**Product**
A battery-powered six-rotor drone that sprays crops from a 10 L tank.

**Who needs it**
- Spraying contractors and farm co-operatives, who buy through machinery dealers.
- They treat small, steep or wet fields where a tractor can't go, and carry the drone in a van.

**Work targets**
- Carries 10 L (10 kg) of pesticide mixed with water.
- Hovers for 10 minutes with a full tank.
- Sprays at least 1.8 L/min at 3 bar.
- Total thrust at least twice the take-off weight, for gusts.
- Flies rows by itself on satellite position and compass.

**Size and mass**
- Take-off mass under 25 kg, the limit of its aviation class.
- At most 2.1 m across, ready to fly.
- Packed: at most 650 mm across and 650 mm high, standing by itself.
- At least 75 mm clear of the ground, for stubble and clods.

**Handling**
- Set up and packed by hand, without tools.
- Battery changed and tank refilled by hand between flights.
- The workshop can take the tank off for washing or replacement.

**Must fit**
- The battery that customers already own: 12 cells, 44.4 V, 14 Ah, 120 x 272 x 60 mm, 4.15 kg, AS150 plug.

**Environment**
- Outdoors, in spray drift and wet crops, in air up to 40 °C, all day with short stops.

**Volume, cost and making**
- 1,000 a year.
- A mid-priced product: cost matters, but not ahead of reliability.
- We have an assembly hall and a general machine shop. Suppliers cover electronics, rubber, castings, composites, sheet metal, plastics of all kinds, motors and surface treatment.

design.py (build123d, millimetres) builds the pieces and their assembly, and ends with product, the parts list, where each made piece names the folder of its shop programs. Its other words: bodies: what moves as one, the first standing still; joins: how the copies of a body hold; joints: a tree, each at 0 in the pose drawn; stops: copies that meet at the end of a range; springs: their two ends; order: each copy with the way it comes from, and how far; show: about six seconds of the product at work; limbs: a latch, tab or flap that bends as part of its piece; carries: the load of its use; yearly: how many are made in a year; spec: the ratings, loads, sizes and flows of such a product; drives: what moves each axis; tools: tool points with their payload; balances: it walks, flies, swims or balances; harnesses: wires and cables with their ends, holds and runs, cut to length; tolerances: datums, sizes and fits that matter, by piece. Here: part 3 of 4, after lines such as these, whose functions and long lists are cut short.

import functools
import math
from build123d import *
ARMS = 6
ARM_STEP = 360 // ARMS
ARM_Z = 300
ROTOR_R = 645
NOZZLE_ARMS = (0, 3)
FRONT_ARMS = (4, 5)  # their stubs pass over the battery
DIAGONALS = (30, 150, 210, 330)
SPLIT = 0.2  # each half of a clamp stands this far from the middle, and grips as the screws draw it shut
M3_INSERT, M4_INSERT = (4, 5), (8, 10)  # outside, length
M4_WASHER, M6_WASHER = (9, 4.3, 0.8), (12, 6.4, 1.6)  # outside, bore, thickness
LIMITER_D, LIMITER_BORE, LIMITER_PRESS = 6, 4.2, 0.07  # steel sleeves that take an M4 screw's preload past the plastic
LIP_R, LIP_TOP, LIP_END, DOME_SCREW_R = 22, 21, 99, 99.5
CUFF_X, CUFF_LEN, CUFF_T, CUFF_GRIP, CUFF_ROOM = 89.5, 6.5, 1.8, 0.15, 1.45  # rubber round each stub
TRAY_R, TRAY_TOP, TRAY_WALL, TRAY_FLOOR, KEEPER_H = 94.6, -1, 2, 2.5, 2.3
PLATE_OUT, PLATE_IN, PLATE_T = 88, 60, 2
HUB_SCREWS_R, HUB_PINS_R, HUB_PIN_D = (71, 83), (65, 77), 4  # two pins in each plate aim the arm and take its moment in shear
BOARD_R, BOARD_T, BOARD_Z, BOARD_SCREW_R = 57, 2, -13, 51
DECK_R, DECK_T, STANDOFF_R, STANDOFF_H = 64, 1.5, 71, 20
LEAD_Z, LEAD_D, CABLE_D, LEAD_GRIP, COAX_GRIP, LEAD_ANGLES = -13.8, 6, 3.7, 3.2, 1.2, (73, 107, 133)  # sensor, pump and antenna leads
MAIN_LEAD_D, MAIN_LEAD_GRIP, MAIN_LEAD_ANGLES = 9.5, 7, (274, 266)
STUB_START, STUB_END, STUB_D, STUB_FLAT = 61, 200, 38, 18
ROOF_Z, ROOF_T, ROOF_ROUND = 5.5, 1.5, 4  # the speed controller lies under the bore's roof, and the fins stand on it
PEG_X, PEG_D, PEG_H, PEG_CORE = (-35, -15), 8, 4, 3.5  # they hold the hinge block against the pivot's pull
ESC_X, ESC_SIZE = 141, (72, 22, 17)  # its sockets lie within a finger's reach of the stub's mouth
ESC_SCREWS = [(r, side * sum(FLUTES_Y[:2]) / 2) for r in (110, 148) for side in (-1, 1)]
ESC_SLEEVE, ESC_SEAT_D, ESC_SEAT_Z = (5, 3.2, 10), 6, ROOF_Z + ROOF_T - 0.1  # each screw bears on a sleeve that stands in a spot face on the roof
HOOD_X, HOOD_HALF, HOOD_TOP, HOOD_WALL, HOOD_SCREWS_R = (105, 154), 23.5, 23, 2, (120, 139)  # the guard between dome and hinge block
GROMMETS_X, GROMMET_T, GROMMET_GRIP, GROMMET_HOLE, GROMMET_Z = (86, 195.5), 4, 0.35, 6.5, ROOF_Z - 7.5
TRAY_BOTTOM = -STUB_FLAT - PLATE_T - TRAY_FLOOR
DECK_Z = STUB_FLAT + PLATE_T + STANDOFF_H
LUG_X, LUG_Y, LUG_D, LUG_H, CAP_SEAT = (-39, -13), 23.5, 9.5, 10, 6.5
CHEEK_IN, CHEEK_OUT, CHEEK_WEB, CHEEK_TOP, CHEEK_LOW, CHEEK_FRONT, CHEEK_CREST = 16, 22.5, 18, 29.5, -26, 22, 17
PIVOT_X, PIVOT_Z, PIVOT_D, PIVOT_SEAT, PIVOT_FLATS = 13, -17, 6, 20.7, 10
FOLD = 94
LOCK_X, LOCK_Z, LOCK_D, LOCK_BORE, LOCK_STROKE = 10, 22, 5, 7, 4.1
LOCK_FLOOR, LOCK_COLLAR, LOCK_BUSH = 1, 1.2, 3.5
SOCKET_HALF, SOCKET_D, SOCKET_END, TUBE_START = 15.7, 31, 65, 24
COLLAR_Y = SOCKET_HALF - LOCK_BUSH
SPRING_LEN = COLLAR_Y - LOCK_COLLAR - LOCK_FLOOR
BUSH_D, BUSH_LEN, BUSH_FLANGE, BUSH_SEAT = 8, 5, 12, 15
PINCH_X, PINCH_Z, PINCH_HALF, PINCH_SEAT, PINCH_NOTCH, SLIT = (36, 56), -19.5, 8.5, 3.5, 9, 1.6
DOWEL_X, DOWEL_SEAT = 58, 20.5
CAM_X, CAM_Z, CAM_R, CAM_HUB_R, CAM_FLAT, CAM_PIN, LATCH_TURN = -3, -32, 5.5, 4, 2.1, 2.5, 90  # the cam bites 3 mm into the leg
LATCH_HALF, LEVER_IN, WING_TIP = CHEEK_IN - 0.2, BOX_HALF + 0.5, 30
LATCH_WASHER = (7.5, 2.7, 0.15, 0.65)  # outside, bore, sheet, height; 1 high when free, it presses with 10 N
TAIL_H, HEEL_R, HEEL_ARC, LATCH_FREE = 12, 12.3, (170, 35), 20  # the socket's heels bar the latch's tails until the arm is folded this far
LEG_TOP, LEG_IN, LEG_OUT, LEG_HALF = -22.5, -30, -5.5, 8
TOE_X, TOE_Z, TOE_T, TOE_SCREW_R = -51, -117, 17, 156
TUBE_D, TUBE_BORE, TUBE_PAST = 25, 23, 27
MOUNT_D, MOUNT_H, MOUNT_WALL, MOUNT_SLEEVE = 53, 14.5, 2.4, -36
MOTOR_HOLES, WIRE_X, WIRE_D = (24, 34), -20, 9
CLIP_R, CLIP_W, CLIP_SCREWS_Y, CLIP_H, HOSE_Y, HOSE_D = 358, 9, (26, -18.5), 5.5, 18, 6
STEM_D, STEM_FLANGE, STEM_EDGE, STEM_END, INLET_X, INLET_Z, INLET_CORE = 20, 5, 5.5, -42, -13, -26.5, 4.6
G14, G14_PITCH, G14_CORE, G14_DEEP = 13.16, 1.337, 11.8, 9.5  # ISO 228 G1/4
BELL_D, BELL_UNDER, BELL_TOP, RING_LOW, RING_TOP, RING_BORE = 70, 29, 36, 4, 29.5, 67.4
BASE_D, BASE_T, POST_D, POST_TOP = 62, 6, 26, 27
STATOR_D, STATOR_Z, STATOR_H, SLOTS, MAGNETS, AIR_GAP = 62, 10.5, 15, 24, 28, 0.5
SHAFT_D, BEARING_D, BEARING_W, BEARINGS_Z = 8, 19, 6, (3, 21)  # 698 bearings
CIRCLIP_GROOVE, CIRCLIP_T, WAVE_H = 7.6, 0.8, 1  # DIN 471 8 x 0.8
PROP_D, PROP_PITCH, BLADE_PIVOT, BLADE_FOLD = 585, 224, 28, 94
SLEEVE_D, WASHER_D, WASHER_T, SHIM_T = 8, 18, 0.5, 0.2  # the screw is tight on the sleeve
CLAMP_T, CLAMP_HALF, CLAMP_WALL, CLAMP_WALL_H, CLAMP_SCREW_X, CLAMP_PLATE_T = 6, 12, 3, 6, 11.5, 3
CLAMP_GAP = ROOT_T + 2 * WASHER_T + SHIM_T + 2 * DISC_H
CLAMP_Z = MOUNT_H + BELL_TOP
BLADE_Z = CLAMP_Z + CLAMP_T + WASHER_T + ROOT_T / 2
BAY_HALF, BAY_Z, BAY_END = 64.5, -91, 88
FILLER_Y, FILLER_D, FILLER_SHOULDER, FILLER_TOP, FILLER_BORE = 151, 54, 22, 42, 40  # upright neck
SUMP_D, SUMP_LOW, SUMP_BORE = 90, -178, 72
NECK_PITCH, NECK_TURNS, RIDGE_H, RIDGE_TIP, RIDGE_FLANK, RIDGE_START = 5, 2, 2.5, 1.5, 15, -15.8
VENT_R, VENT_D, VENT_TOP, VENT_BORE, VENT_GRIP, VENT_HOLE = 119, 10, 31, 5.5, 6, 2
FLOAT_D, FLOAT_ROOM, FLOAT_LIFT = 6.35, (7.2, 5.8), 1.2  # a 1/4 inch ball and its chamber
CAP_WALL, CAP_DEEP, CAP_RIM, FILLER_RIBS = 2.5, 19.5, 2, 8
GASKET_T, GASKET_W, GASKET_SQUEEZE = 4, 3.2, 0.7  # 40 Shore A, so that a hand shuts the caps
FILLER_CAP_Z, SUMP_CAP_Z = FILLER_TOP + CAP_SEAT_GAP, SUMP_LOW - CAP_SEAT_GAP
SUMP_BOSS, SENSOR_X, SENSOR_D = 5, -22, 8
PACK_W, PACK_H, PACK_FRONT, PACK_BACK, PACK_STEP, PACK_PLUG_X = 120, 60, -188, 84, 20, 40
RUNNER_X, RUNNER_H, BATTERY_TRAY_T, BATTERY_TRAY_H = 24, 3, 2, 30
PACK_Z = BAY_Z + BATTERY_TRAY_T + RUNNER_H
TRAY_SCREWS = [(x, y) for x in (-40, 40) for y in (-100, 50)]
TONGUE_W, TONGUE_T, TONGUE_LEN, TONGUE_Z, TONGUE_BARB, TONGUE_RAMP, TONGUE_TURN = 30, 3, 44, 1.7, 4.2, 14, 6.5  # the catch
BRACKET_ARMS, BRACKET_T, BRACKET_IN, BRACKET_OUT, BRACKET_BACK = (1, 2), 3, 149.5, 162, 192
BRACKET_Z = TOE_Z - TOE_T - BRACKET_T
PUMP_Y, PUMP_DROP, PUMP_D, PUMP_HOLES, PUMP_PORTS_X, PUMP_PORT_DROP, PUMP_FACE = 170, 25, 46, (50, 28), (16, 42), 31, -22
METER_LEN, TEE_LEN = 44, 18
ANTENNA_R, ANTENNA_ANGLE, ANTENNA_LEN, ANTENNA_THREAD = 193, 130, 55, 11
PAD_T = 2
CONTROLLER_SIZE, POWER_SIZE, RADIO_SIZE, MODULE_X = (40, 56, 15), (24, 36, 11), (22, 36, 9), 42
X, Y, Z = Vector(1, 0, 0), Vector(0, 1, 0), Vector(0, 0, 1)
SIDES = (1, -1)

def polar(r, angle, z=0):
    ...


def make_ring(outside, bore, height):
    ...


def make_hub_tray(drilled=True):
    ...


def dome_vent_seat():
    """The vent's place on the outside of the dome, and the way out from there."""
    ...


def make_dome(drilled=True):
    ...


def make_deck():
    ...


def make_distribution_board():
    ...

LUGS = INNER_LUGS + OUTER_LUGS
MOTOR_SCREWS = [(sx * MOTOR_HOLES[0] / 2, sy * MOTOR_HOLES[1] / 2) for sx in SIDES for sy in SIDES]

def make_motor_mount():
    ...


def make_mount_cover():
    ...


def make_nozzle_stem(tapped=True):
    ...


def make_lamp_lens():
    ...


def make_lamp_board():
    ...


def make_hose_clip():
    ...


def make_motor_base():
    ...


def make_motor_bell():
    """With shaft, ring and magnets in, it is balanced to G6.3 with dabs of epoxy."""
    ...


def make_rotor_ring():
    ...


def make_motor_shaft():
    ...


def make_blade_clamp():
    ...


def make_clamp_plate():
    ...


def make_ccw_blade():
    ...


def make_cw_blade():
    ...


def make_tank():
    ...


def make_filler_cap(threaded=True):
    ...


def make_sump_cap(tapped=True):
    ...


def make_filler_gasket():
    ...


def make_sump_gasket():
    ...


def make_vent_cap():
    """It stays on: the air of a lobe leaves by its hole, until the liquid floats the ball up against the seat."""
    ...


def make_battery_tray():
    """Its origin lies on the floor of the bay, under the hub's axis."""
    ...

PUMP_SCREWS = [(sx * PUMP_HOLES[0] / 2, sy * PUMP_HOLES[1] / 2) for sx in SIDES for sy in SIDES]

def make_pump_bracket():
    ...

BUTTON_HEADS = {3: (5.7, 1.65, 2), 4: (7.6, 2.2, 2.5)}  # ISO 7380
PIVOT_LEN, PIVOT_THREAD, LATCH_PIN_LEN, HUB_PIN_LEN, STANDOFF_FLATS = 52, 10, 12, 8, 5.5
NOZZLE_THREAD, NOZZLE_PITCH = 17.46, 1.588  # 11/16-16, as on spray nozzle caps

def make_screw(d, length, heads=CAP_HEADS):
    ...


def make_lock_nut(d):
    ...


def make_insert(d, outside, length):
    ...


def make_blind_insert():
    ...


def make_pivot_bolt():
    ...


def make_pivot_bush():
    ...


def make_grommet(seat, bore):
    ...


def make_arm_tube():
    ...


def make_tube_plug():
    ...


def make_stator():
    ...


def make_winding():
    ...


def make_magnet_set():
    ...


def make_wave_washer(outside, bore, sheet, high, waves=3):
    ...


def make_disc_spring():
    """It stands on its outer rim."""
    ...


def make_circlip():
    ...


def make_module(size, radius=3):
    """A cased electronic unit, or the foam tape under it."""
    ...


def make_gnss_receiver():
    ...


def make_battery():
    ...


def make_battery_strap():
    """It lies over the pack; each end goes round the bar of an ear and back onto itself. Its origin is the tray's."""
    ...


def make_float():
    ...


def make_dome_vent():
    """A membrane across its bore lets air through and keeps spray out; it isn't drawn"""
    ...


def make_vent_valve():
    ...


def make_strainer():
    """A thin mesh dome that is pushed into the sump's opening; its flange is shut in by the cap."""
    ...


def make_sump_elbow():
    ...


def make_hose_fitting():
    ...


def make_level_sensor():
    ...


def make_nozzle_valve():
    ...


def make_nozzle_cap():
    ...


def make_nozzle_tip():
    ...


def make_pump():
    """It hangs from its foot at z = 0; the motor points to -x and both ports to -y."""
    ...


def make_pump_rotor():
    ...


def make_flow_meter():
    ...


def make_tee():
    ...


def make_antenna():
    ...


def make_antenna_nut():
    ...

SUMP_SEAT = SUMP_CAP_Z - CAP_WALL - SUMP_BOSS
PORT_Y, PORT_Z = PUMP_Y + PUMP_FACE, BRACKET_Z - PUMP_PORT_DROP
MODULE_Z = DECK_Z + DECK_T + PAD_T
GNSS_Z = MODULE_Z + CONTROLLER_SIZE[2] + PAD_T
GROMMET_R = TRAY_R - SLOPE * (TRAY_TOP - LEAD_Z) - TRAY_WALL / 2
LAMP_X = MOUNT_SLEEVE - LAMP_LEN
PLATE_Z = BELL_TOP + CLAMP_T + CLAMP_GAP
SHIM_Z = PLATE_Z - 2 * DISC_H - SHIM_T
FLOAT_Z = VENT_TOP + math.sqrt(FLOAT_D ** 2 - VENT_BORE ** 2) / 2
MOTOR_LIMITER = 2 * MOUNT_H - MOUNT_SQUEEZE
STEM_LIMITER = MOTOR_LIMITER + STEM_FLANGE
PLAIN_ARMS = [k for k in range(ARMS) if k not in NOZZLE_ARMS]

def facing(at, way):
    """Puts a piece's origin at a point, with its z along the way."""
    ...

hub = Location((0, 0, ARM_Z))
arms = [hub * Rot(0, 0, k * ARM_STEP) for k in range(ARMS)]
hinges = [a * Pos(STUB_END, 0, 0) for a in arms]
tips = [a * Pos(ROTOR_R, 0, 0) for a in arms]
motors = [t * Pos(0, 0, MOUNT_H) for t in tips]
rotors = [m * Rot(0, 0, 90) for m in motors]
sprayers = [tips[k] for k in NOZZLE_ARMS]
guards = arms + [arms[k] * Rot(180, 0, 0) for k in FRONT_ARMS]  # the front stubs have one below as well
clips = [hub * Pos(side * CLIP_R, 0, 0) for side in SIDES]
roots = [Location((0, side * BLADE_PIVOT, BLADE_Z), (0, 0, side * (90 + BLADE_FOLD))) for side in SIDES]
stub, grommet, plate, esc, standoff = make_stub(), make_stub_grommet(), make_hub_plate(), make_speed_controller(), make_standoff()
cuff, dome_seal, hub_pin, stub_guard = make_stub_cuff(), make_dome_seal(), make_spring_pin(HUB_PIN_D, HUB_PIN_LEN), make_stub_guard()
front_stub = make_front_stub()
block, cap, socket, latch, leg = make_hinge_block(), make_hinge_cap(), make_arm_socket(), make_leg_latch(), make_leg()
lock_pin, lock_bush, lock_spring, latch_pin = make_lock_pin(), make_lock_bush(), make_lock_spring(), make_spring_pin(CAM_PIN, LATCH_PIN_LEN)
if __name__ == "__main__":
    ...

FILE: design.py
    pivot_bolt, pivot_bush, tube, plug = make_pivot_bolt(), make_pivot_bush(), make_arm_tube(), make_tube_plug()
    mount, cover, base, stator, winding = make_motor_mount(), make_mount_cover(), make_motor_base(), make_stator(), make_winding()
    bell, rotor_ring, magnets, shaft, circlip = make_motor_bell(), make_rotor_ring(), make_magnet_set(), make_motor_shaft(), make_circlip()
    outer_ring, inner_ring, wire_sleeve = make_ring(BEARING_D, 11.6, BEARING_W), make_ring(11.5, SHAFT_D, BEARING_W), make_ring(WIRE_D + 0.2, WIRE_D - 1, BASE_T)

    clamp, clamp_plate, ccw_blade, cw_blade = make_blade_clamp(), make_clamp_plate(), make_ccw_blade(), make_cw_blade()
    sleeve, washer, shim = make_ring(SLEEVE_D, LIMITER_BORE, CLAMP_GAP), make_ring(WASHER_D, SLEEVE_D + 0.2, WASHER_T), make_ring(WASHER_D, SLEEVE_D + 0.2, SHIM_T)
    wave, root_spring = make_wave_washer(18.6, 15.3, 0.25, WAVE_H), make_disc_spring()
    m4_washer, m6_washer, latch_washer, ball = make_ring(*M4_WASHER), make_ring(*M6_WASHER), make_wave_washer(*LATCH_WASHER, waves=2), make_float()
    hub_limiter, motor_limiter, stem_limiter = (make_ring(LIMITER_D, LIMITER_BORE, length) for length in (TRAY_FLOOR, MOTOR_LIMITER, STEM_LIMITER))
    esc_sleeve = make_ring(*ESC_SLEEVE)
    stem, fitting, nozzle_valve, nozzle_cap, nozzle_tip = make_nozzle_stem(), make_hose_fitting(), make_nozzle_valve(), make_nozzle_cap(), make_nozzle_tip()
    lens, lamp_board, hose_clip, vent_cap = make_lamp_lens(), make_lamp_board(), make_hose_clip(), make_vent_cap()
    m3_insert, m4_insert, m3_nut, m6_nut = make_insert(3, *M3_INSERT), make_blind_insert(), make_lock_nut(3), make_lock_nut(6)
    m3x12, m3x16, m4x8, m4x10, m4x25, m4x35, m4x40 = (make_screw(*size) for size in ((3, 12), (3, 16), (4, 8), (4, 10), (4, 25), (4, 35), (4, 40)))
    b3x6, b3x8, b3x10, b3x16, b4x8, b4x10, b4x12, b4x20 = (make_screw(*size, BUTTON_HEADS) for size in ((3, 6), (3, 8), (3, 10), (3, 16), (4, 8), (4, 10), (4, 12), (4, 20)))
    module_pad, main_grommet, lead_grommet = make_module((20, 30, PAD_T)), make_grommet(MAIN_LEAD_D, MAIN_LEAD_GRIP), make_grommet(LEAD_D, LEAD_GRIP)

    assembly = Compound(children=[
        hub * make_hub_tray(),  # Hub tray-1
        *[hub * Rot(0, 0, angle) * facing((GROMMET_R, 0, LEAD_Z), X) * main_grommet for angle in MAIN_LEAD_ANGLES],  # Battery lead grommet
        *[hub * Rot(0, 0, angle) * facing((GROMMET_R, 0, LEAD_Z), X) * lead_grommet for angle in LEAD_ANGLES[:2]],  # Lead grommet
        hub * Rot(0, 0, LEAD_ANGLES[2]) * facing((GROMMET_R, 0, LEAD_Z), X) * make_grommet(LEAD_D, COAX_GRIP),  # Antenna lead grommet-1
        *[hub * Pos(0, 0, z) * plate for z in (-STUB_FLAT - PLATE_T, STUB_FLAT)],  # Hub plate
        *[hinges[k] * stub for k in range(ARMS) if k not in FRONT_ARMS],  # Stub
        *[hinges[k] * front_stub for k in FRONT_ARMS],  # Front stub
        *[a * Plane.YZ.offset(x).location * grommet for a in arms for x in GROMMETS_X],  # Stub grommet
        *[a * Plane.YZ.offset(CUFF_X).location * cuff for a in arms],  # Stub cuff
        *[a * facing((r, 0, side * (STUB_FLAT + PLATE_T)), Z * -side) * Rot(0, 0, 90) * hub_pin for a in arms for r in HUB_PINS_R for side in SIDES],  # Hub pin
        *[a * Pos(r, 0, TRAY_BOTTOM) * hub_limiter for a in arms for r in HUB_SCREWS_R],  # Hub sleeve
        *[a * facing((r, 0, TRAY_BOTTOM), -Z) * b4x10 for a in arms for r in HUB_SCREWS_R],  # Lower hub screw
        *[a * Pos(r, 0, STUB_FLAT + PLATE_T) * m4x8 for a in arms for r in HUB_SCREWS_R],  # Upper hub screw with thread lock
        *[a * Pos(ESC_X, 0, ROOF_Z) * esc for a in arms],  # Speed controller
        *[a * Pos(r, y, ESC_SEAT_Z) * esc_sleeve for a in arms for r, y in ESC_SCREWS],  # Controller sleeve
        *[a * Pos(r, y, ESC_SEAT_Z + ESC_SLEEVE[2]) * b3x16 for a in arms for r, y in ESC_SCREWS],  # Controller screw
        *[g * stub_guard for g in guards],  # Stub guard
        *[g * Pos(r, 0, HOOD_TOP) * b3x10 for g in guards for r in HOOD_SCREWS_R],  # Guard screw
        hub * Pos(0, 0, BOARD_Z) * make_distribution_board(),  # Distribution board-1
        *[hub * Pos(polar(BOARD_SCREW_R, angle, BOARD_Z)) * m3_insert for angle in DIAGONALS],  # Board insert
        *[hub * Pos(polar(BOARD_SCREW_R, angle, BOARD_Z + BOARD_T)) * b3x6 for angle in DIAGONALS],  # Board screw
        *[hub * Pos(polar(STANDOFF_R, angle, STUB_FLAT + PLATE_T)) * standoff for angle in DIAGONALS],  # Standoff
        *[hub * facing(polar(STANDOFF_R, angle, STUB_FLAT), -Z) * b3x6 for angle in DIAGONALS],  # Standoff screw
        hub * Pos(0, 0, DECK_Z) * make_deck(),  # Deck-1
        *[hub * Pos(polar(STANDOFF_R, angle, DECK_Z + DECK_T)) * b3x6 for angle in DIAGONALS],  # Deck screw
        *[hub * Pos(x, 0, z - PAD_T) * module_pad for x, z in ((0, MODULE_Z), (-MODULE_X, MODULE_Z), (MODULE_X, MODULE_Z), (0, GNSS_Z))],  # Damping pad
        hub * Pos(0, 0, MODULE_Z) * make_module(CONTROLLER_SIZE),  # Flight controller-1
        hub * Pos(-MODULE_X, 0, MODULE_Z) * make_module(POWER_SIZE),  # Power module-1
        hub * Pos(MODULE_X, 0, MODULE_Z) * make_module(RADIO_SIZE),  # Radio receiver-1
        hub * Pos(0, 0, GNSS_Z) * make_gnss_receiver(),  # GNSS receiver-1
        *[a * Location(Z * TRAY_TOP, (0, 0, ARM_STEP / 2)) * dome_seal for a in arms],  # Dome seal
        hub * make_dome(),  # Dome-1
        hub * Plane(dome_vent_seat()[0], z_dir=dome_vent_seat()[1]).location * make_dome_vent(),  # Dome vent-1
        *[a * Pos(DOME_SCREW_R, 0, LIP_TOP) * b3x8 for a in arms],  # Dome screw

        *[h * block for h in hinges],  # Hinge block
        *[h * cap for h in hinges],  # Hinge cap
        *[h * Pos(x, y, -SPLIT) * m3_insert for h in hinges for x, y in LUGS],  # Block insert
        *[h * Pos(x, y, CAP_SEAT) * m3x12 for h in hinges for x, y in LUGS],  # Cap screw
        *[h * Pos(CAM_X, 0, CAM_Z) * latch for h in hinges],  # Leg latch
        *[h * facing((CAM_X, side * (CHEEK_OUT - 0.4), CAM_Z), Y * -side) * latch_pin for h in hinges for side in SIDES],  # Latch pin
        *[h * facing((CAM_X, side * LATCH_HALF, CAM_Z), Y * side) * latch_washer for h in hinges for side in SIDES],  # Latch wave washer
        *[h * facing((PIVOT_X, -PIVOT_SEAT, PIVOT_Z), -Y) * pivot_bolt for h in hinges],  # Pivot bolt
        *[h * facing((PIVOT_X, PIVOT_SEAT, PIVOT_Z), Y) * m6_washer for h in hinges],  # Pivot washer
        *[h * facing((PIVOT_X, PIVOT_SEAT + M6_WASHER[2], PIVOT_Z), Y) * m6_nut for h in hinges],  # Pivot nut
        *[h * socket for h in hinges],  # Arm socket
        *[h * facing((PIVOT_X, side * BUSH_SEAT, PIVOT_Z), Y * side) * pivot_bush for h in hinges for side in SIDES],  # Pivot bush
        *[h * facing((LOCK_X, side * LOCK_FLOOR, LOCK_Z), Y * side) * lock_spring for h in hinges for side in SIDES],  # Lock spring
        *[h * facing((LOCK_X, side * COLLAR_Y, LOCK_Z), Y * side) * lock_pin for h in hinges for side in SIDES],  # Lock pin
        *[h * facing((LOCK_X, side * SOCKET_HALF, LOCK_Z), Y * -side) * lock_bush for h in hinges for side in SIDES],  # Lock bush
        *[h * Pos(DOWEL_X, 0, DOWEL_SEAT) * m4x10 for h in hinges],  # Locating screw
        *[h * facing((x, -PINCH_SEAT, PINCH_Z), -Y) * m3x12 for h in hinges for x in PINCH_X],  # Pinch screw
        *[h * facing((x, PINCH_SEAT, PINCH_Z), Y) * m3_nut for h in hinges for x in PINCH_X],  # Pinch nut

        *[t * tube for t in tips],  # Arm tube
        *[t * facing((TUBE_PAST, 0, 0), X) * plug for t in tips],  # Tube plug
        *[t * mount for t in tips],  # Motor mount
        *[t * Rot(180, 0, 0) * cover for t in tips],  # Mount cover
        *[tips[k] * facing((x, y, MOUNT_H), -Z) * motor_limiter for k in PLAIN_ARMS for x, y in MOTOR_SCREWS],  # Motor sleeve
        *[tips[k] * facing((x, y, -MOUNT_H), -Z) * m4_washer for k in PLAIN_ARMS for x, y in MOTOR_SCREWS],  # Motor washer
        *[tips[k] * facing((x, y, -MOUNT_H - M4_WASHER[2]), -Z) * m4x35 for k in PLAIN_ARMS for x, y in MOTOR_SCREWS],  # Motor screw
        *[m * base for m in motors],  # Motor base
        *[m * Pos(WIRE_X, 0, 0) * wire_sleeve for m in motors],  # Motor lead grommet
        *[m * Pos(0, 0, STATOR_Z) * stator for m in motors],  # Stator
        *[m * Pos(0, 0, STATOR_Z) * winding for m in motors],  # Stator winding
        *[m * Pos(0, 0, z) * outer_ring for m in motors for z in BEARINGS_Z],  # Bearing outer ring
        *[m * Pos(0, 0, z) * inner_ring for m in motors for z in BEARINGS_Z],  # Bearing inner ring
        *[m * Pos(0, 0, BEARINGS_Z[1] - WAVE_H) * wave for m in motors],  # Wave washer
        *[r * shaft for r in rotors],  # Motor shaft
        *[r * Pos(0, 0, BEARINGS_Z[0] - CIRCLIP_T) * circlip for r in rotors],  # Circlip
        *[r * bell for r in rotors],  # Motor bell
        *[r * Pos(0, 0, RING_LOW) * rotor_ring for r in rotors],  # Rotor ring
        *[r * Pos(0, 0, STATOR_Z) * magnets for r in rotors],  # Rotor magnets
        *[r * Pos(0, 0, BELL_TOP) * clamp for r in rotors],  # Blade clamp
        *[r * Pos(side * CLAMP_SCREW_X, 0, BELL_TOP + CLAMP_T) * b4x12 for r in rotors for side in SIDES],  # Clamp screw
        *[r * Pos(side * BLADE_PIVOT, 0, BELL_TOP + CLAMP_T) * sleeve for r in rotors for side in SIDES],  # Root sleeve
        *[r * Pos(side * BLADE_PIVOT, 0, z) * washer for r in rotors for z in (BELL_TOP + CLAMP_T, SHIM_Z - WASHER_T) for side in SIDES],  # Root washer
        *[r * Pos(side * BLADE_PIVOT, 0, SHIM_Z) * shim for r in rotors for side in SIDES],  # Root shim
        *[r * facing((side * BLADE_PIVOT, 0, z), up) * root_spring for r in rotors for z, up in ((SHIM_Z + SHIM_T, Z), (PLATE_Z, -Z)) for side in SIDES],  # Root disc spring
        *[t * root * ccw_blade for t in tips[::2] for root in roots],  # CCW propeller blade
        *[t * root * cw_blade for t in tips[1::2] for root in roots],  # CW propeller blade
        *[r * Pos(0, 0, PLATE_Z) * clamp_plate for r in rotors],  # Clamp plate
        *[r * Pos(side * BLADE_PIVOT, 0, PLATE_Z + CLAMP_PLATE_T) * b4x20 for r in rotors for side in SIDES],  # Root screw

        *[s * stem for s in sprayers],  # Nozzle stem
        *[s * facing((x, y, MOUNT_H), -Z) * stem_limiter for s in sprayers for x, y in MOTOR_SCREWS],  # Stem sleeve
        *[s * facing((x, y, -MOUNT_H - STEM_FLANGE), -Z) * m4_washer for s in sprayers for x, y in MOTOR_SCREWS],  # Stem washer
        *[s * facing((x, y, -MOUNT_H - STEM_FLANGE - M4_WASHER[2]), -Z) * m4x40 for s in sprayers for x, y in MOTOR_SCREWS],  # Stem screw
        *[s * facing((INLET_X, 0, INLET_Z), -X) * fitting for s in sprayers],  # Hose fitting
        *[s * Pos(0, 0, STEM_END) * nozzle_valve for s in sprayers],  # Nozzle body
        *[s * Pos(0, 0, STEM_END) * nozzle_cap for s in sprayers],  # Nozzle cap
        *[s * Pos(0, 0, STEM_END) * nozzle_tip for s in sprayers],  # Nozzle tip
        *[s * facing((LAMP_X, 0, 0), X) * lens for s in sprayers],  # Lamp lens
        *[s * facing((LAMP_X, 0, 0), X) * lamp_board for s in sprayers],  # Lamp board
        *[c * Rot(0, turn, 0) * hose_clip for c in clips for turn in (0, 180)],  # Hose clip
        *[c * Pos(0, y, CLIP_H) * m3x16 for c in clips for y in CLIP_SCREWS_Y],  # Clip screw
        *[c * facing((0, y, -CLIP_H), -Z) * m3_nut for c in clips for y in CLIP_SCREWS_Y],  # Clip nut

        hub * make_tank(),  # Tank-1
        *[h * leg for h in hinges],  # Leg
        *[a * Pos(TOE_SCREW_R, 0, TOE_Z) * Rot(180, 0, 0) * m4_insert for a in arms],  # Toe insert
        *[arms[k] * facing((TOE_SCREW_R, 0, TOE_Z - TOE_T), -Z) * m4_washer for k in range(ARMS) if k not in BRACKET_ARMS],  # Toe washer
        *[arms[k] * facing((TOE_SCREW_R, 0, BRACKET_Z if k in BRACKET_ARMS else TOE_Z - TOE_T - M4_WASHER[2]), -Z) * m4x25 for k in range(ARMS)],  # Toe screw
        hub * Pos(0, FILLER_Y, FILLER_CAP_Z) * make_filler_cap(),  # Filler cap-1
        hub * Pos(0, FILLER_Y, FILLER_CAP_Z - GASKET_T) * make_filler_gasket(),  # Filler gasket-1
        hub * Pos(0, FILLER_Y, FILLER_CAP_Z + CAP_WALL) * make_vent_valve(),  # Breather-1
        *[hub * Pos(polar(VENT_R, angle, VENT_TOP)) * vent_cap for angle in DIAGONALS],  # Vent cap
        *[hub * Pos(polar(VENT_R, angle, FLOAT_Z)) * ball for angle in DIAGONALS],  # Vent ball
        hub * facing(Z * SUMP_CAP_Z, -Z) * make_sump_cap(),  # Sump cap-1
        hub * Pos(0, 0, SUMP_CAP_Z) * make_sump_gasket(),  # Sump gasket-1
        hub * Pos(0, 0, SUMP_CAP_Z) * make_strainer(),  # Strainer-1
        hub * Plane(Z * SUMP_SEAT, x_dir=Y, z_dir=-Z).location * make_sump_elbow(),  # Sump elbow-1
        hub * facing((SENSOR_X, 0, SUMP_SEAT), -Z) * make_level_sensor(),  # Level sensor-1
        hub * Pos(0, 0, BRACKET_Z) * make_pump_bracket(),  # Pump bracket-1
        hub * Pos(0, PUMP_Y, BRACKET_Z) * make_pump(),  # Pump-1
        hub * Pos(0, PUMP_Y, BRACKET_Z) * make_pump_rotor(),  # Pump armature-1
        *[hub * Pos(x, PUMP_Y + y, BRACKET_Z + BRACKET_T) * b4x8 for x, y in PUMP_SCREWS],  # Pump screw
        hub * facing((PUMP_PORTS_X[1], PORT_Y, PORT_Z), -Y) * make_flow_meter(),  # Flow meter-1
        hub * facing((PUMP_PORTS_X[1], PORT_Y - METER_LEN, PORT_Z), -Y) * make_tee(),  # Tee-1
        hub * Pos(polar(ANTENNA_R, ANTENNA_ANGLE, BRACKET_Z)) * make_antenna(),  # Antenna-1
        hub * Pos(polar(ANTENNA_R, ANTENNA_ANGLE, BRACKET_Z + BRACKET_T)) * make_antenna_nut(),  # Antenna nut-1
        hub * Pos(0, 0, BAY_Z) * make_battery_tray(),  # Battery tray-1
        *[hub * Pos(x, y, BAY_Z) * m4_insert for x, y in TRAY_SCREWS],  # Tray insert
        *[hub * Pos(x, y, BAY_Z + BATTERY_TRAY_T) * b4x10 for x, y in TRAY_SCREWS],  # Tray screw
        hub * Pos(0, 0, PACK_Z) * make_battery(),  # Battery-1
        hub * Pos(0, 0, BAY_Z) * make_battery_strap(),  # Battery strap-1
    ])


# ---------------------------------------------------------------- product

def spot(x, y=0, z=0, arm=0):
    """A point given in an arm's frame, in the product's frame."""
    return list(Vector(x, y, z + ARM_Z).rotate(Axis.Z, arm * ARM_STEP))


def way(direction, arm=0):
    return list(direction.rotate(Axis.Z, arm * ARM_STEP))


def of(arm, name, each=1):
    """The copies of a piece that belong to one arm."""
    return [f"{name}-{arm * each + n + 1}" for n in range(each)]


def one(arm, name):
    return f"{name}-{arm + 1}"


def blades(arm):
    return of(arm // 2, "CW propeller blade" if arm % 2 else "CCW propeller blade", 2)


def motor_fasteners(arm, kind):
    """The four screws, sleeves or washers under a motor."""
    return of(PLAIN_ARMS.index(arm), f"Motor {kind}", 4) if arm in PLAIN_ARMS else of(NOZZLE_ARMS.index(arm), f"Stem {kind}", 4)


def thread(male, d, pitch, start, end):
    return {"male": male, "d": d, "pitch": pitch, "from": list(start), "to": list(end)}


def made(folder, material, finish, **more):
    return {"folder": folder, "material": material, "finish": finish, **more}


def unit(name, material, finish, grams, **more):
    return {"bought": name, "material": material, "finish": finish, "grams": grams, **more}


def stainless(name):
    return {"bought": name, "material": "stainless steel 304", "finish": "stainless steel"}


def put(copies, direction=None, travel=0, arm=0, **more):
    copies = [copies] if isinstance(copies, str) else copies
    return {"put": copies, **({"from": way(direction, arm), "travel": travel} if travel else {}), **more}


NYLON, BLACK, WHITE = "PA6-GF30", "black plastic", "white plastic"
BLACK_ANODISED, RED_ANODISED = "black anodised", "#c0283a anodised"
STATOR = "wound stator 6215, 24 slots, 160 KV, 50 V 45 A, for a sensorless brushless outrunner motor"
PUMP = "diaphragm pump 48 V 45 W, 3.5 L/min, 5 bar, with suppressed DC motor"
NOZZLE = "flat fan spray nozzle 110-025 with anti-drip valve and screen, G1/4, 1 L/min at 3 bar"

PIECES = {
    "Hub tray": made("hub_tray", NYLON, BLACK),
    "Hub plate": made("hub_plate", "aluminium 6061-T6", BLACK_ANODISED),
    "Stub": made("stub", "aluminium 6063-T6", "aluminium"),
    "Front stub": made("front_stub", "aluminium 6063-T6", "aluminium"),
    "Stub grommet": made("stub_grommet", "rubber EPDM", "black rubber"),
    "Stub cuff": made("stub_cuff", "rubber EPDM", "black rubber"),
    "Stub guard": made("stub_guard", NYLON, BLACK),
    "Distribution board": made("distribution_board", "FR4", "black plastic"),
    "Deck": made("deck", "aluminium 5052-H32", BLACK_ANODISED),
    "Dome seal": made("dome_seal", "foam", "black foam"),  # closed-cell EPDM, self-adhesive
    "Dome": made("dome", "ASA", WHITE),
    "Hinge block": made("hinge_block", NYLON, BLACK),
    "Hinge cap": made("hinge_cap", NYLON, BLACK),
    "Leg latch": made("leg_latch", NYLON, BLACK),
    "Arm socket": made("arm_socket", NYLON, BLACK),
    "Lock spring": made("lock_spring", "stainless steel 304", "stainless steel"),
    "Lock pin": made("lock_pin", "stainless steel 303", "stainless steel"),
    "Lock bush": made("lock_bush", "brass C360", "brass"),
    "Motor mount": made("motor_mount", NYLON, WHITE),
    "Mount cover": made("mount_cover", NYLON, WHITE),
    "Motor base": made("motor_base", "aluminium 6061-T6", BLACK_ANODISED),
    "Motor shaft": made("motor_shaft", "stainless steel 420", "stainless steel"),
    "Motor bell": made("motor_bell", "aluminium 6061-T6", BLACK_ANODISED),
    "Rotor ring": made("rotor_ring", "structural steel S355", "black paint"),
    "Blade clamp": made("blade_clamp", "aluminium 6061-T6", RED_ANODISED),
    "Clamp plate": made("clamp_plate", "aluminium 6061-T6", RED_ANODISED),
    "CCW propeller blade": made("ccw_blade", NYLON, "#2e2f33 plastic"),
    "CW propeller blade": made("cw_blade", NYLON, "#2e2f33 plastic"),
    "Nozzle stem": made("nozzle_stem", "PP-GF30", WHITE),
    "Lamp lens": made("lamp_lens", "PC", "clear"),
    "Lamp board": made("lamp_board", "FR4", WHITE),
    "Hose clip": made("hose_clip", NYLON, BLACK),
    "Tank": made("tank", "HDPE", "#f1f1f4 plastic"),
    "Leg": made("leg", NYLON, BLACK),
    "Filler cap": made("filler_cap", "PP", "#2a52b4 plastic"),
    "Sump cap": made("sump_cap", "PP", WHITE),
    "Filler gasket": made("filler_gasket", "rubber EPDM", "black rubber"),
    "Sump gasket": made("sump_gasket", "rubber EPDM", "black rubber"),
    "Vent cap": made("vent_cap", "rubber EPDM", "black rubber"),
    "Pump bracket": made("pump_bracket", "aluminium 5052-H32", BLACK_ANODISED),
    "Battery tray": made("battery_tray", "ASA", BLACK),

    # Every screw that has no lock nut is bought with a patch of thread lock.
    **{name: stainless(size) for size, names in {
        "ISO4762 M3x12": ["Cap screw", "Pinch screw"], "ISO4762 M3x16": ["Clip screw"], "ISO4762 M4x8": ["Upper hub screw with thread lock"],
        "ISO4762 M4x10": ["Locating screw"], "ISO4762 M4x25": ["Toe screw"], "ISO4762 M4x35": ["Motor screw"], "ISO4762 M4x40": ["Stem screw"],
        "ISO7380 M3x6": ["Board screw", "Standoff screw", "Deck screw"], "ISO7380 M3x8": ["Dome screw"], "ISO7380 M3x10": ["Guard screw"], "ISO7380 M3x16": ["Controller screw"],
        "ISO7380 M4x8": ["Pump screw"], "ISO7380 M4x10": ["Lower hub screw", "Tray screw"], "ISO7380 M4x12": ["Clamp screw"], "ISO7380 M4x20": ["Root screw"],
        "ISO7089 M4": ["Motor washer", "Stem washer", "Toe washer"], "ISO7089 M6": ["Pivot washer"],
        "ISO10511 M3": ["Pinch nut", "Clip nut"], "ISO7040 M6": ["Pivot nut"]}.items() for name in names},
    **{name: {"bought": "INSERT M3x5"} for name in ("Board insert", "Block insert")},
    **{name: unit("blind knurled insert M4, 8 x 10, for tanks", "brass", "brass", 3.3, threads=[thread(False, 4, 0.7, Z * 0, Z * (1 - M4_INSERT[1]))])
       for name in ("Toe insert", "Tray insert")},
    # The bearings are sealed, and have C3 clearance because the lower one is pressed on both rings
    **{name: {"bought": "BEARING 698", "suffix": "2RS C3"} for name in ("Bearing outer ring", "Bearing inner ring")},
    "Pivot bolt": unit(f"hexagon fitted bolt M6 x {PIVOT_LEN}, thread {PIVOT_THREAD} long, A2-70", "stainless steel 304", "stainless steel", 13.9,
                       threads=[thread(True, PIVOT_D, 1, Z * (PIVOT_THREAD - PIVOT_LEN), Z * -PIVOT_LEN)]),
    "Pivot bush": unit("flanged plain bush 6 x 8 x 6, flange 12, plastic", "filled pa6 with solid lubricant", "dark grey plastic", 0.28),
    "Latch pin": unit("slotted spring pin ISO 8752 2.5 x 12, stainless", "stainless spring steel 301", "stainless steel", 0.27, flexible=True),
    "Hub pin": unit("slotted spring pin ISO 8752 4 x 8, stainless", "stainless spring steel 301", "stainless steel", 0.47, flexible=True),
    "Standoff": unit("hexagon standoff M3 x 20, female-female, 5.5 across flats, brass", "brass", "brass", 3.5,
                     threads=[thread(False, 3, 0.5, Z * z, Z * STANDOFF_H / 2) for z in (0, STANDOFF_H)]),
    "Controller sleeve": unit("round spacer sleeve {} x {} x {}, anodised aluminium".format(*ESC_SLEEVE), "aluminium 6061-T6", "aluminium", 0.31),
    "Wave washer": unit("wave spring washer for a 19 mm bearing, 18.6 x 15.3 x 0.25, 25 N", "stainless spring steel 301", "stainless steel", 0.17, flexible=True),
    "Latch wave washer": unit("light wave spring washer 2.7 x 7.5 x 0.15, 10 N", "stainless spring steel 301", "stainless steel", 0.05, flexible=True),
    "Circlip": unit("shaft circlip DIN 471 8 x 0.8, groove 7.6 x 0.9", "stainless spring steel 301", "stainless steel", 0.24, flexible=True),
    "Battery lead grommet": unit("cable grommet for a 9.5 hole in a 2 mm wall, bore 7", "rubber EPDM", "black rubber", 0.25),
    "Lead grommet": unit("cable grommet for a 6 hole in a 2 mm wall, bore 3.2", "rubber EPDM", "black rubber", 0.15),
    "Antenna lead grommet": unit("cable grommet for a 6 hole in a 2 mm wall, bore 1.2", "rubber EPDM", "black rubber", 0.2),
    "Motor lead grommet": unit("sleeve grommet for a 9 hole, bore 8, 6 long", "silicone", "black rubber", 0.1),
    **{name: unit(f"spacer sleeve {d} x {LIMITER_BORE} x {length:g}", "stainless steel 304", "stainless steel", grams) for name, d, length, grams in (
        ("Root sleeve", SLEEVE_D, CLAMP_GAP, 3.2), ("Hub sleeve", LIMITER_D, TRAY_FLOOR, 0.3),
        ("Motor sleeve", LIMITER_D, MOTOR_LIMITER, 3.3), ("Stem sleeve", LIMITER_D, STEM_LIMITER, 3.8))},
    "Root washer": unit("ptfe friction washer 8.2 x 18 x 0.5", "PTFE", WHITE, 0.22),
    "Root shim": unit("shim ring 8.2 x 18 x 0.2, stainless", "stainless spring steel 301", "stainless steel", 0.32),
    "Root disc spring": unit("disc spring DIN 2093 C, 16 x 8.2 x 0.4, 154 N, stainless", "stainless spring steel 301", "stainless steel", 0.47, flexible=True),
    "Arm tube": unit("roll-wrapped carbon fibre tube 25 x 23 x 448, cut and drilled", "carbon fibre", "#222325 plastic", 52),
    "Tube plug": unit("ribbed tube end plug for tube dia. 25 x 1-2.5", "LDPE", BLACK, 2.9),
    "Stator": unit(STATOR, "electrical steel M270-35A", "grey paint", 150),
    "Stator winding": unit(STATOR, "copper", "copper", 75),
    "Rotor magnets": unit("set of 28 arc magnets N42SH, 15 x 6 x 2, on a spacing comb", "neodymium", "nickel", 40),
    "Speed controller": unit("potted brushless speed controller (ESC), 12S 50 V 50 A, heat loss at most 5 W in hover", "aluminium", BLACK, 46,
                             threads=[thread(False, 3, 0.5, (r - ESC_X, y, 0), (r - ESC_X, y, -6)) for r, y in ESC_SCREWS]),
    "Damping pad": unit("double-sided damping foam tape 20 x 30 x 2", "foam", "grey foam", 0.4),
    "Flight controller": unit("spraying flight controller 5 V 3 W with gyros, accelerometers and barometer", "aluminium", "aluminium", 55),
    "Power module": unit("power module, 15 to 60 V in, 5 V 3 A out", "aluminium", "aluminium", 22),
    "Radio receiver": unit("2.4 GHz control and telemetry receiver, 5 V", "ABS", BLACK, 10),
    "GNSS receiver": unit("GNSS receiver with compass, 5 V", "ABS", WHITE, 25),
    "Battery": unit("lithium polymer battery 12S 44.4 V 14 Ah, cased, with protection, thermistor and anti-spark AS150 socket", "ABS", "#17181a plastic", 4150),
    "Battery strap": unit("hook-and-loop battery strap 20 x 300", "nylon webbing", "black fabric", 6, flexible=True),
    "Dome vent": unit("push-in ePTFE membrane vent for a 4 mm hole, IP67", "silicone", "light grey plastic", 0.1),
    "Vent ball": unit("polypropylene float ball, 6.35 mm", "PP", WHITE, 0.12),
    "Breather": unit("push-in duckbill breather for a 6 mm hole", "silicone", "#b4c4dc plastic", 0.5),
    "Strainer": unit("suction strainer, 50 mesh, for a 72 mm opening", "PP", WHITE, 10, flexible=True),
    # The fittings of the liquid circuit have short port threads: they go into the plastic a quarter turn past finger tight.
    # Each comes with a sealing ring under its shoulder, which isn't drawn
    "Sump elbow": unit("push-in water elbow G1/4, 10 mm tube, swivelling", "acetal", "light grey plastic", 13, threads=[thread(True, G14, G14_PITCH, Z * 0, Z * -7)]),
    "Level sensor": unit("optical liquid level sensor M8, 5 V", "PPSU", BLACK, 3, threads=[thread(True, SENSOR_D, 1.25, Z * 0, Z * -(CAP_WALL + SUMP_BOSS))]),
    "Pump": unit(PUMP, "PP-GF30", BLACK, 290, threads=[*[thread(False, 4, 0.7, (x, y, 0), (x, y, -8)) for x, y in PUMP_SCREWS],
                 thread(False, G14, G14_PITCH, (PUMP_PORTS_X[1], PUMP_FACE, -PUMP_PORT_DROP), (PUMP_PORTS_X[1], PUMP_FACE + 9, -PUMP_PORT_DROP))]),
    "Pump armature": unit(PUMP, "steel", "steel", 90),
    "Flow meter": unit("turbine flow meter G1/4, 0.3 to 6 L/min, 5 V", "acetal", WHITE, 28,
                       threads=[thread(True, G14, G14_PITCH, Z * 0, Z * -7), thread(False, G14, G14_PITCH, Z * METER_LEN, Z * (METER_LEN - 9))]),
    "Tee": unit("push-in branch tee G1/4, 6 mm tube, swivelling, 10 bar", "brass", "brass", 30, threads=[thread(True, G14, G14_PITCH, Z * 0, Z * -7)]),
    "Hose fitting": unit("push-in fitting M6, 6 mm tube, straight, 10 bar", "brass", "nickel", 11, threads=[thread(True, 6, 1, Z * 0, Z * -5)]),
    "Nozzle body": unit(NOZZLE, "acetal", WHITE, 6, threads=[thread(True, G14, G14_PITCH, Z * 0, Z * 7), thread(True, NOZZLE_THREAD, NOZZLE_PITCH, Z * 0, Z * -14)]),
    "Nozzle cap": unit(NOZZLE, "acetal", "#12a06a plastic", 5, threads=[thread(False, NOZZLE_THREAD, NOZZLE_PITCH, Z * -0.5, Z * -16)]),
    "Nozzle tip": unit(NOZZLE, "acetal", "#12a06a plastic", 1),
    "Antenna": unit("2.4 GHz rod antenna with SMA bulkhead socket", "ABS", BLACK, 8, threads=[thread(True, 6.35, 0.706, Z * 0, Z * ANTENNA_THREAD)]),
    "Antenna nut": unit("SMA bulkhead nut 1/4-36", "stainless steel 304", "stainless steel", 0.47, threads=[thread(False, 6.35, 0.706, Z * 0, Z * 2.5)]),
}

GROMMETS = of(0, "Battery lead grommet", 2) + of(0, "Lead grommet", 2) + ["Antenna lead grommet-1"]
# The sump cap unscrews like the filler cap, and the tank and legs come off at the latches; here they belong to the frame
bodies = {"frame": [], "battery": ["Battery-1"], "pump shaft": ["Pump armature-1"], "filler cap": ["Filler cap-1", "Filler gasket-1", "Breather-1"]}

joints = [
    {"name": "battery", "type": "slide", "on": "frame", "moves": "battery", "at": spot(0, 0, PACK_Z), "axis": way(-Y), "range": [0, PACK_BACK - PACK_FRONT + 20],
     "comes_out": True, "after": {"battery catch": TONGUE_TURN}},  # its plug is pulled and its strap opened first
    {"name": "filler cap", "type": "screw", "on": "frame", "moves": "filler cap", "at": spot(0, FILLER_Y, FILLER_TOP), "axis": way(Z), "pitch": NECK_PITCH, "range": [0, 1440],
     "comes_out": True, "holds_by": ["Filler gasket-1", "Tank-1"]},
    {"name": "pump", "type": "hinge", "on": "frame", "moves": "pump shaft", "at": spot(0, PUMP_Y, BRACKET_Z - PUMP_DROP), "axis": way(X)}]
stops = [{"joint": "battery", "at": 0, "between": ["Battery-1", "Battery tray-1"]}]
drives = [{"joint": "pump", "by": ["Pump-1", "Pump armature-1"], "rated": 0.1, "peak": 0.25, "speed": 18000}]
springs = []
joins = [
    *[[insert, "Hub tray-1", "press"] for insert in of(0, "Board insert", 4) + GROMMETS],  # knurled M3 inserts are melted in, grommets hold by their lips
    *[[insert, "Tank-1", "press"] for insert in of(0, "Toe insert", ARMS) + of(0, "Tray insert", 4)],  # they stand in the mould and the tank forms over their knurls
    *[[seal, "Hub tray-1", "glue"] for seal in of(0, "Dome seal", ARMS)],
    *[[sleeve, "Hub tray-1", "press"] for sleeve in of(0, "Hub sleeve", 2 * ARMS)],
    ["Dome vent-1", "Dome-1", "press"], ["Battery strap-1", "Battery tray-1", "tie"],
    *[[vent, "Tank-1", "press"] for vent in of(0, "Vent cap", 4)],
    ["Breather-1", "Filler cap-1", "press"], ["Strainer-1", "Tank-1", "press"],  # like the vent caps, both are pushed in and pulled out by hand
    *[[f"Damping pad-{n}", other, "glue"] for n, pair in enumerate((("Deck-1", "Flight controller-1"), ("Deck-1", "Power module-1"), ("Deck-1", "Radio receiver-1"),
                                                                    ("Flight controller-1", "GNSS receiver-1")), 1) for other in pair]]
stub_steps, arm_steps, latch_steps = [], [], []

for n, angle in enumerate(DIAGONALS):
    vent, ball = f"vent {n + 1}", one(n, "Vent ball")
    bodies[vent] = [ball]
    joints.append({"name": vent, "type": "slide", "on": "frame", "moves": vent, "at": spot(*polar(VENT_R, angle, FLOAT_Z)), "axis": way(Z), "range": [0, FLOAT_LIFT], "holds_by": "load"})
    stops += [{"joint": vent, "at": 0, "between": [ball, "Tank-1"]}, {"joint": vent, "at": FLOAT_LIFT, "between": [ball, one(n, "Vent cap")]}]

for k in range(ARMS):
    arm, rotor, fold, latch = f"arm {k + 1}", f"rotor {k + 1}", f"fold {k + 1}", f"leg latch {k + 1}"
    block, socket, tube, base, shaft, bell = (one(k, name) for name in ("Hinge block", "Arm socket", "Arm tube", "Motor base", "Motor shaft", "Motor bell"))
    outer, inner, washers = of(k, "Bearing outer ring", 2), of(k, "Bearing inner ring", 2), of(k, "Root washer", 4)
    grommets, hub_pins = of(k, "Stub grommet", 2), of(k, "Hub pin", 4)
    stub, guards = one(k, "Stub"), [k]
    if k in FRONT_ARMS:
        stub, guards = one(FRONT_ARMS.index(k), "Front stub"), [k, ARMS + FRONT_ARMS.index(k)]
    locks = [f"lock {k + 1}{letter}" for letter in "ab"]
    bodies[arm] = [socket, tube, base, *outer, *[copy for kind in ("screw", "sleeve", "washer") for copy in motor_fasteners(k, kind)],
                   *[one(k, name) for name in ("Locating screw", "Tube plug", "Motor mount", "Mount cover", "Stator", "Stator winding", "Motor lead grommet", "Wave washer")],
                   *[copy for name in ("Pivot bush", "Lock spring", "Lock bush", "Pinch screw", "Pinch nut") for copy in of(k, name, 2)]]
    bodies[rotor] = [shaft, bell, *inner, *washers, *of(k, "Root disc spring", 4), *[one(k, name) for name in ("Circlip", "Rotor ring", "Rotor magnets", "Blade clamp", "Clamp plate")],
                     *[copy for name in ("Clamp screw", "Root sleeve", "Root shim", "Root screw") for copy in of(k, name, 2)]]
    bodies[latch] = of(k, "Leg latch")
    joints += [
        {"name": fold, "type": "hinge", "on": "frame", "moves": arm, "at": spot(STUB_END + PIVOT_X, 0, PIVOT_Z, k), "axis": way(Y, k), "range": [0, FOLD],
         "after": {lock: LOCK_STROKE for lock in locks}, "holds_by": [of(k, "Lock pin", 2)[0], block], "lifted": True},
        {"name": rotor, "type": "hinge", "on": arm, "moves": rotor, "at": spot(ROTOR_R, 0, CLAMP_Z, k), "axis": way(-Z if k % 2 else Z)},
        {"name": latch, "type": "hinge", "on": "frame", "moves": latch, "at": spot(STUB_END + CAM_X, 0, CAM_Z, k), "axis": way(Y, k), "range": [0, LATCH_TURN],
         "after": {**{lock: LOCK_STROKE for lock in locks}, fold: LATCH_FREE}, "holds_by": [of(k, "Latch wave washer", 2)[0], one(k, "Leg latch")]}]
    stops += [{"joint": fold, "at": 0, "between": [socket, stub]}, {"joint": fold, "at": FOLD, "between": [tube, one(k, "Leg")]},
              *[{"joint": latch, "at": at, "between": [one(k, "Leg latch"), block]} for at in (0, LATCH_TURN)]]
    drives.append({"joint": rotor, "by": [one(k, "Stator"), one(k, "Rotor magnets")], "rated": 1.2, "peak": 2.3, "speed": 36000})
    joins += [
        *[[copy, stub, "press"] for copy in grommets + hub_pins + of(k, "Stub cuff")], [socket, tube, "clamp"], [one(k, "Motor mount"), tube, "clamp"],
        [one(k, "Tube plug"), tube, "press"], [one(k, "Stator"), base, "glue"], [one(k, "Rotor magnets"), one(k, "Rotor ring"), "glue"],
        [shaft, bell, "press"], [bell, one(k, "Rotor ring"), "press"],  # both are pressed with retaining compound
        *[[pin, f"Hub plate-{2 - n % 2}", "press"] for n, pin in enumerate(hub_pins)],  # spring pins and plain bushes are sold oversize and drawn as fitted
        *[[copy, block, "press"] for copy in of(k, "Block insert", 4) + of(k, "Latch pin", 2)],  # the knurled inserts are melted in
        *[[copy, socket, "press"] for copy in of(k, "Pivot bush", 2) + of(k, "Lock bush", 2)],  # the lock bushes are knurled
        [outer[0], base, "press"], [one(k, "Motor lead grommet"), base, "press"], *[[ring, shaft, "press"] for ring in inner]]

    socket_steps = [put(socket)]
    for n, side in enumerate(SIDES):
        pin, bush, spring, blade = of(k, "Lock pin", 2)[n], of(k, "Lock bush", 2)[n], of(k, "Lock spring", 2)[n], f"blade {k + 1}{'ab'[n]}"
        bodies[locks[n]], bodies[blade] = [pin], [blades(k)[n]]
        joints += [
            {"name": locks[n], "type": "slide", "on": arm, "moves": locks[n], "at": spot(STUB_END + LOCK_X, side * COLLAR_Y, LOCK_Z, k), "axis": way(Y * -side, k), "range": [0, LOCK_STROKE]},
            {"name": blade, "type": "hinge", "on": rotor, "moves": blade, "at": spot(ROTOR_R, side * BLADE_PIVOT, BLADE_Z, k), "axis": way(Z * -side), "range": [0, 2 * BLADE_FOLD],
             "holds_by": [washers[2 + n], blades(k)[n]]}]
        stops += [{"joint": locks[n], "at": 0, "between": [pin, bush]}, {"joint": locks[n], "at": LOCK_STROKE, "between": [pin, socket]},
                  *[{"joint": blade, "at": at, "between": [blades(k)[n], one(k, "Blade clamp")]} for at in (0, 2 * BLADE_FOLD)]]
        springs.append({"copy": spring, "from": [arm, spot(STUB_END + LOCK_X, side * LOCK_FLOOR, LOCK_Z, k)],
                        "to": [locks[n], spot(STUB_END + LOCK_X, side * (LOCK_FLOOR + SPRING_LEN), LOCK_Z, k)]})
        socket_steps += [put(copy, Y * side, 25, k) for copy in (of(k, "Pivot bush", 2)[n], spring, pin, bush)]

    lamp_steps, stem_steps, spray_steps = [], [], []
    if k in NOZZLE_ARMS:
        s = NOZZLE_ARMS.index(k)
        nozzle, halves = [one(s, name) for name in ("Nozzle body", "Nozzle cap", "Nozzle tip")], of(s, "Hose clip", 2)
        bodies[arm] += [*nozzle, *halves, *of(s, "Clip screw", 2), *of(s, "Clip nut", 2), *[one(s, name) for name in ("Nozzle stem", "Hose fitting", "Lamp lens", "Lamp board")]]
        joins += [[one(s, "Lamp lens"), tube, "glue"], [one(s, "Lamp board"), one(s, "Lamp lens"), "glue"], [halves[0], tube, "clamp"]]  # the lamp's glue is neutral silicone, which peels
        lamp_steps = [{"group": f"lamp {s + 1}", "steps": [put(one(s, "Lamp lens")), put(one(s, "Lamp board"), -X, 10, k)]}, put(f"@lamp {s + 1}", X, 90, k)]
        stem_steps = [{"group": f"sprayer {s + 1}", "steps": [put(one(s, "Nozzle stem")), put(one(s, "Hose fitting"), -X, 15, k), put(nozzle, -Z, 15)]}, put(f"@sprayer {s + 1}", -Z, 20)]
        spray_steps = [put(halves[0], Z, 30), put(halves[1], -Z, 30), put(of(s, "Clip screw", 2), Z, 25), put(of(s, "Clip nut", 2), -Z, 15)]

    stub_steps += [
        {"group": f"stub {k + 1}", "steps": [put(stub), put(one(k, "Speed controller"), X, 100, k), *[put(of(k, f"Controller {kind}", 4), Z, 20) for kind in ("sleeve", "screw")],
                                             put(grommets[0], -X, 35, k), put(one(k, "Stub cuff"), -X, 40, k), put(hub_pins[1::2], -Z, 10),
                                             *[step for g, out in zip(guards, (Z, -Z)) for step in (put(one(g, "Stub guard"), out, 20), put(of(g, "Guard screw", 2), out, 20))]]},
        put(f"@stub {k + 1}", Z, 45), put(of(k, "Lower hub screw", 2), -Z, 15)]
    arm_steps += [
        # The upper bearing is pressed on by its inner ring, with the shaft's head on the anvil.
        {"group": f"bell {k + 1}", "steps": [
            put(bell), put(shaft, Z, 40), put([outer[1], inner[1]], -Z, 30), put(one(k, "Rotor ring"), -Z, 35), put(one(k, "Rotor magnets"), -Z, 35)]},
        # It slides into the post as the shaft is pressed into the lower bearing, whose inner ring stands on a hollow anvil in the base's bore.
        {"group": f"motor {k + 1}", "steps": [
            put(base), put(one(k, "Motor lead grommet"), -Z, 10), put([outer[0], inner[0]], -Z, 15), put(one(k, "Wave washer"), Z, 15),
            put([one(k, "Stator"), one(k, "Stator winding")], Z, 25), put(f"@bell {k + 1}", Z, 35), put(one(k, "Circlip"), -Z, 10)]},
        {"group": f"block {k + 1}", "steps": [put(block), put(of(k, "Block insert", 4), Z, 35)]},
        {"group": arm, "steps": [
            *socket_steps, put(tube, X, 50, k), put(one(k, "Locating screw"), Z, 20), put(of(k, "Pinch screw", 2), -Y, 30, k), put(of(k, "Pinch nut", 2), Y, 20, k),
            *lamp_steps, put(one(k, "Tube plug"), X, 15, k), put(one(k, "Motor mount"), Z, 30), put(one(k, "Mount cover"), -Z, 30), put(f"@motor {k + 1}", Z, 30),
            *stem_steps, *[put(motor_fasteners(k, kind), -Z, 45) for kind in ("sleeve", "washer", "screw")], *spray_steps,
            put(f"@block {k + 1}", -X, 40, k, aside={pin: way(Y * -side * LOCK_STROKE, k) for pin, side in zip(of(k, "Lock pin", 2), SIDES)}),
            put(one(k, "Pivot bolt"), -Y, 60, k), put(one(k, "Pivot washer"), Y, 15, k), put(one(k, "Pivot nut"), Y, 15, k)]},
        put(grommets[1], X, 20, k),  # it rides on the motor lead, and is pushed home once that is plugged in; with the arm folded it pulls out again
        put(f"@{arm}", path=[way(Z * -(PEG_H + 1)), way(X * 60, k)]), put(one(k, "Hinge cap"), Z, 35), put(of(k, "Cap screw", 4), Z, 25)]
    latch_steps += [put(one(k, "Leg latch"), path=[way(X * 3 - Z * 9, k), way(X * 5 - Z * 30, k)]), put(of(k, "Latch wave washer", 2), -Z, 15),
                    *[put(pin, Y * side, 13, k) for pin, side in zip(of(k, "Latch pin", 2), SIDES)]]

ALL_BLADES = [blades(k) for k in range(ARMS)]
order = [
    put("Hub tray-1"), put(of(0, "Board insert", 4), Z, 20), put(of(0, "Hub sleeve", 2 * ARMS), -Z, 10),
    *[put(copy, polar(1, angle), 10) for copy, angle in zip(GROMMETS, MAIN_LEAD_ANGLES + LEAD_ANGLES)],
    put("Hub plate-1", Z, 25), *stub_steps,
    {"group": "upper plate", "steps": [put("Hub plate-2"), put(of(0, "Standoff screw", 4), -Z, 10), put(of(0, "Standoff", 4), Z, 10)]},
    put("@upper plate", Z, 10), put(of(0, "Hub pin", 4 * ARMS)[::2], Z, 15), put(of(0, "Upper hub screw with thread lock", 2 * ARMS), Z, 15),
    put("Distribution board-1", Z, 45), put(of(0, "Board screw", 4), Z, 45),
    *arm_steps,
    {"group": "sump", "steps": [put("Sump cap-1"), put("Sump gasket-1", Z, 25), put("Sump elbow-1", -Z, 15), put("Level sensor-1", -Z, 45)]},
    {"group": "filler", "steps": [put("Filler cap-1"), put("Filler gasket-1", -Z, 25), put("Breather-1", Z, 15)]},
    {"group": "pump", "steps": [put(["Pump-1", "Pump armature-1"]), put("Flow meter-1", -Y, 20), put("Tee-1", -Y, 15), put("Pump bracket-1", Z, 10),
                                put(of(0, "Pump screw", 4), Z, 15), put("Antenna-1", -Z, 15), put("Antenna nut-1", Z, 15)]},
    {"group": "tank", "steps": [
        put("Tank-1"), put(of(0, "Toe insert", ARMS), -Z, 30), put(of(0, "Tray insert", 4), Z, 140), put("Battery tray-1", Z, 140), put(of(0, "Tray screw", 4), Z, 140),
        put("Strainer-1", -Z, 45), put("@sump", -Z, 35, lead=NECK_PITCH, at=spot(0, 0, SUMP_LOW)), put("@filler", Z, 20, lead=NECK_PITCH, at=spot(0, FILLER_Y, FILLER_TOP)),
        put(of(0, "Vent ball", 4), Z, 15), put(of(0, "Vent cap", 4), Z, 15), *[put(one(k, "Leg"), X, 70, k) for k in range(ARMS)], put("@pump", -Z, 200),
        put(of(0, "Toe washer", 4), -Z, 25), put(of(0, "Toe screw", ARMS), -Z, 25)]},
    put("@tank", -Z, 120), *latch_steps,
    put("Deck-1", Z, 15), put(of(0, "Deck screw", 4), Z, 15), put(of(0, "Damping pad", 3), Z, 15),
    put(["Flight controller-1", "Power module-1", "Radio receiver-1"], Z, 20), put("Damping pad-4", Z, 15), put("GNSS receiver-1", Z, 15),
    put(of(0, "Dome seal", ARMS), Z, 40), put("Dome-1", Z, 90), put("Dome vent-1", dome_vent_seat()[1], 10), put(of(0, "Dome screw", ARMS), Z, 20),
    put(of(0, "Blade clamp", ARMS), Z, 15), put(of(0, "Clamp screw", 2 * ARMS), Z, 20), put(of(0, "Root sleeve", 2 * ARMS), Z, 15),
    put([w for k in range(ARMS) for w in of(k, "Root washer", 4)[:2]], Z, 15),
    put([pair[1 - k % 2] for k, pair in enumerate(ALL_BLADES)], Z, 30), put([pair[k % 2] for k, pair in enumerate(ALL_BLADES)], Z, 30),
    put([w for k in range(ARMS) for w in of(k, "Root washer", 4)[2:]], Z, 15), put(of(0, "Root shim", 2 * ARMS), Z, 15),
    *[put([disc for k in range(ARMS) for disc in of(k, "Root disc spring", 4)[n:n + 2]], Z, 15) for n in (0, 2)],
    put(of(0, "Clamp plate", ARMS), Z, 15), put(of(0, "Root screw", 2 * ARMS), Z, 25),
    put("Battery-1", -Y, 300), put("Battery strap-1", in_place="threaded")]


# Rails
#   VBAT  battery, 44.4 V (50.4 full), 70 A in loaded hover: battery lead to the distribution board, 16 mm2 silicone (100 A) on an AS150 plug
#         (90 A without end). Pulling the plug cuts every drive.
#         For the compass's sake the battery pair has a half twist between the hub's wall and the board, and each feed is a twisted pair.
#         The pack's own protection guards this rail; the rotors have no fuse, because one that blew would drop the aircraft.
#         Six speed controllers, 12 A in hover and 45 A for seconds: feed 1 to 6; each drives its motor, without sensors, through motor lead 1 to 6 (20 A at rated torque).
#         Pump, 1 A behind a 3 A fuse and the board's switch: pump lead and tail. Power module, 0.15 A behind a 1 A fuse: module feed.
#   +5V   power module, 3 A: flight controller (controller supply), and from it radio receiver and GNSS receiver.
#         The lamps, 85 mA each, hang on the 5 V lamp outputs of speed controllers 1 and 4.
#   +5VS  flow meter and level sensor, 40 mA (sensor lead and tail): +5V behind a 0.1 A resettable fuse and a resistor, so that a short outside can't stop the controller.
# The control lead carries six throttle pulses, the pump pulse, battery voltage, flow and level. The radio's disarm switch stops the rotors.

def end(copy, by, at, out, arm=0, **more):
    return {"on": copy, "by": by, "at": spot(*at, arm=arm), "out": way(out, arm), **more}


def on_board(ref, **more):
    return {"board": "Distribution board-1", "ref": ref, **more}


def hold(copy, at, along, arm=0, how="by"):
    return {how: copy, "at": spot(*at, arm=arm), "along": way(along, arm)}


def in_wall(n):
    angle = (MAIN_LEAD_ANGLES + LEAD_ANGLES)[n]
    return hold(GROMMETS[n], polar(GROMMET_R, angle, LEAD_Z), polar(1, angle))


def in_stub(arm, n):
    """Silicone fills the gaps between the wires in a stub's grommets"""
    return hold(of(arm, "Stub grommet", 2)[n], (GROMMETS_X[n] + GROMMET_T / 2, 0, GROMMET_Z), X, arm)


def inline(by, arm, side, out, other):
    """Half of a round plug pair that hangs beside a leg, where tank and aircraft part."""
    return {"by": by, "at": spot(STUB_END + LEG_IN + 9, side * (LEG_HALF + 5.8), TOE_Z + 32, arm), "out": way(out), "mates": f"{other}.plug"}


def taped(copy, at, along, arm=0):
    return {"by": "tape", **hold(copy, at, along, arm, "on")}


def on_leg(arm, side, d, along=-Z):
    """A cable tie round a leg, just under its toe."""
    return hold(one(arm, "Leg"), (STUB_END + LEG_IN + 7, side * (LEG_HALF + d / 2 + 0.2), TOE_Z - TOE_T - 12), along, arm, "tie")


def down_groove(arm, side):
    """The way from the hub under a stub and down the tank's groove."""
    return [spot(r, side * y, z, arm) for r, y, z in ((125, 16, -22), (156, 15, -30), (171, 14, -55))]


def plain_lead(name, start, finish, length, over, cores, size="AWG28"):
    """Wires from pin to like pin."""
    return {"name": name, "after": "Board screw-1" if "board" in start else "GNSS receiver-1",
            "ends": {"a": start, "b": {**finish, "after": "GNSS receiver-1"}}, "runs": [["a", length, spot(*over), "b"]],
            "wires": [[net, f"a.{n}", f"b.{n}", f"{size} {COLOURS.get(net, 'white')}", AMPS.get(net, 0.01)] for n, net in enumerate(cores, 1)]}


def round_cable(start, finish, nets, pins, mm2, amps, d=CABLE_D):
    """A jacketed cable from these pins at its start to pins 1, 2 and on at its finish."""
    cores = [[nets[pin - 1], str(pin), str(n), COLOURS.get(nets[pin - 1], "yellow"), amps] for n, pin in enumerate(pins, 1)]
    return {"kind": f"black {len(cores)}x{mm2} PUR cable", "d": d, "from": start, "to": finish, "cores": cores}


COLOURS, AMPS = {"GND": "black", "+5V": "red", "+5VS": "red", "VAUX": "red", "PUMP+": "red", "PUMP-": "black"}, {"GND": 0.2, "+5V": 0.2, "VAUX": 0.15}
PUMP_NETS = ("PUMP+", "PUMP-")
ESC_IN, ESC_OUT = ESC_X - ESC_SIZE[0] / 2, ESC_X + ESC_SIZE[0] / 2
SOCKET_Z, CONTROLLER_Y, MODULE_Y = MODULE_Z + 6, CONTROLLER_SIZE[1] / 2, POWER_SIZE[1] / 2
PLUG_Z, TEE_Y = PACK_Z + PACK_H - 12, PORT_Y - METER_LEN - TEE_LEN
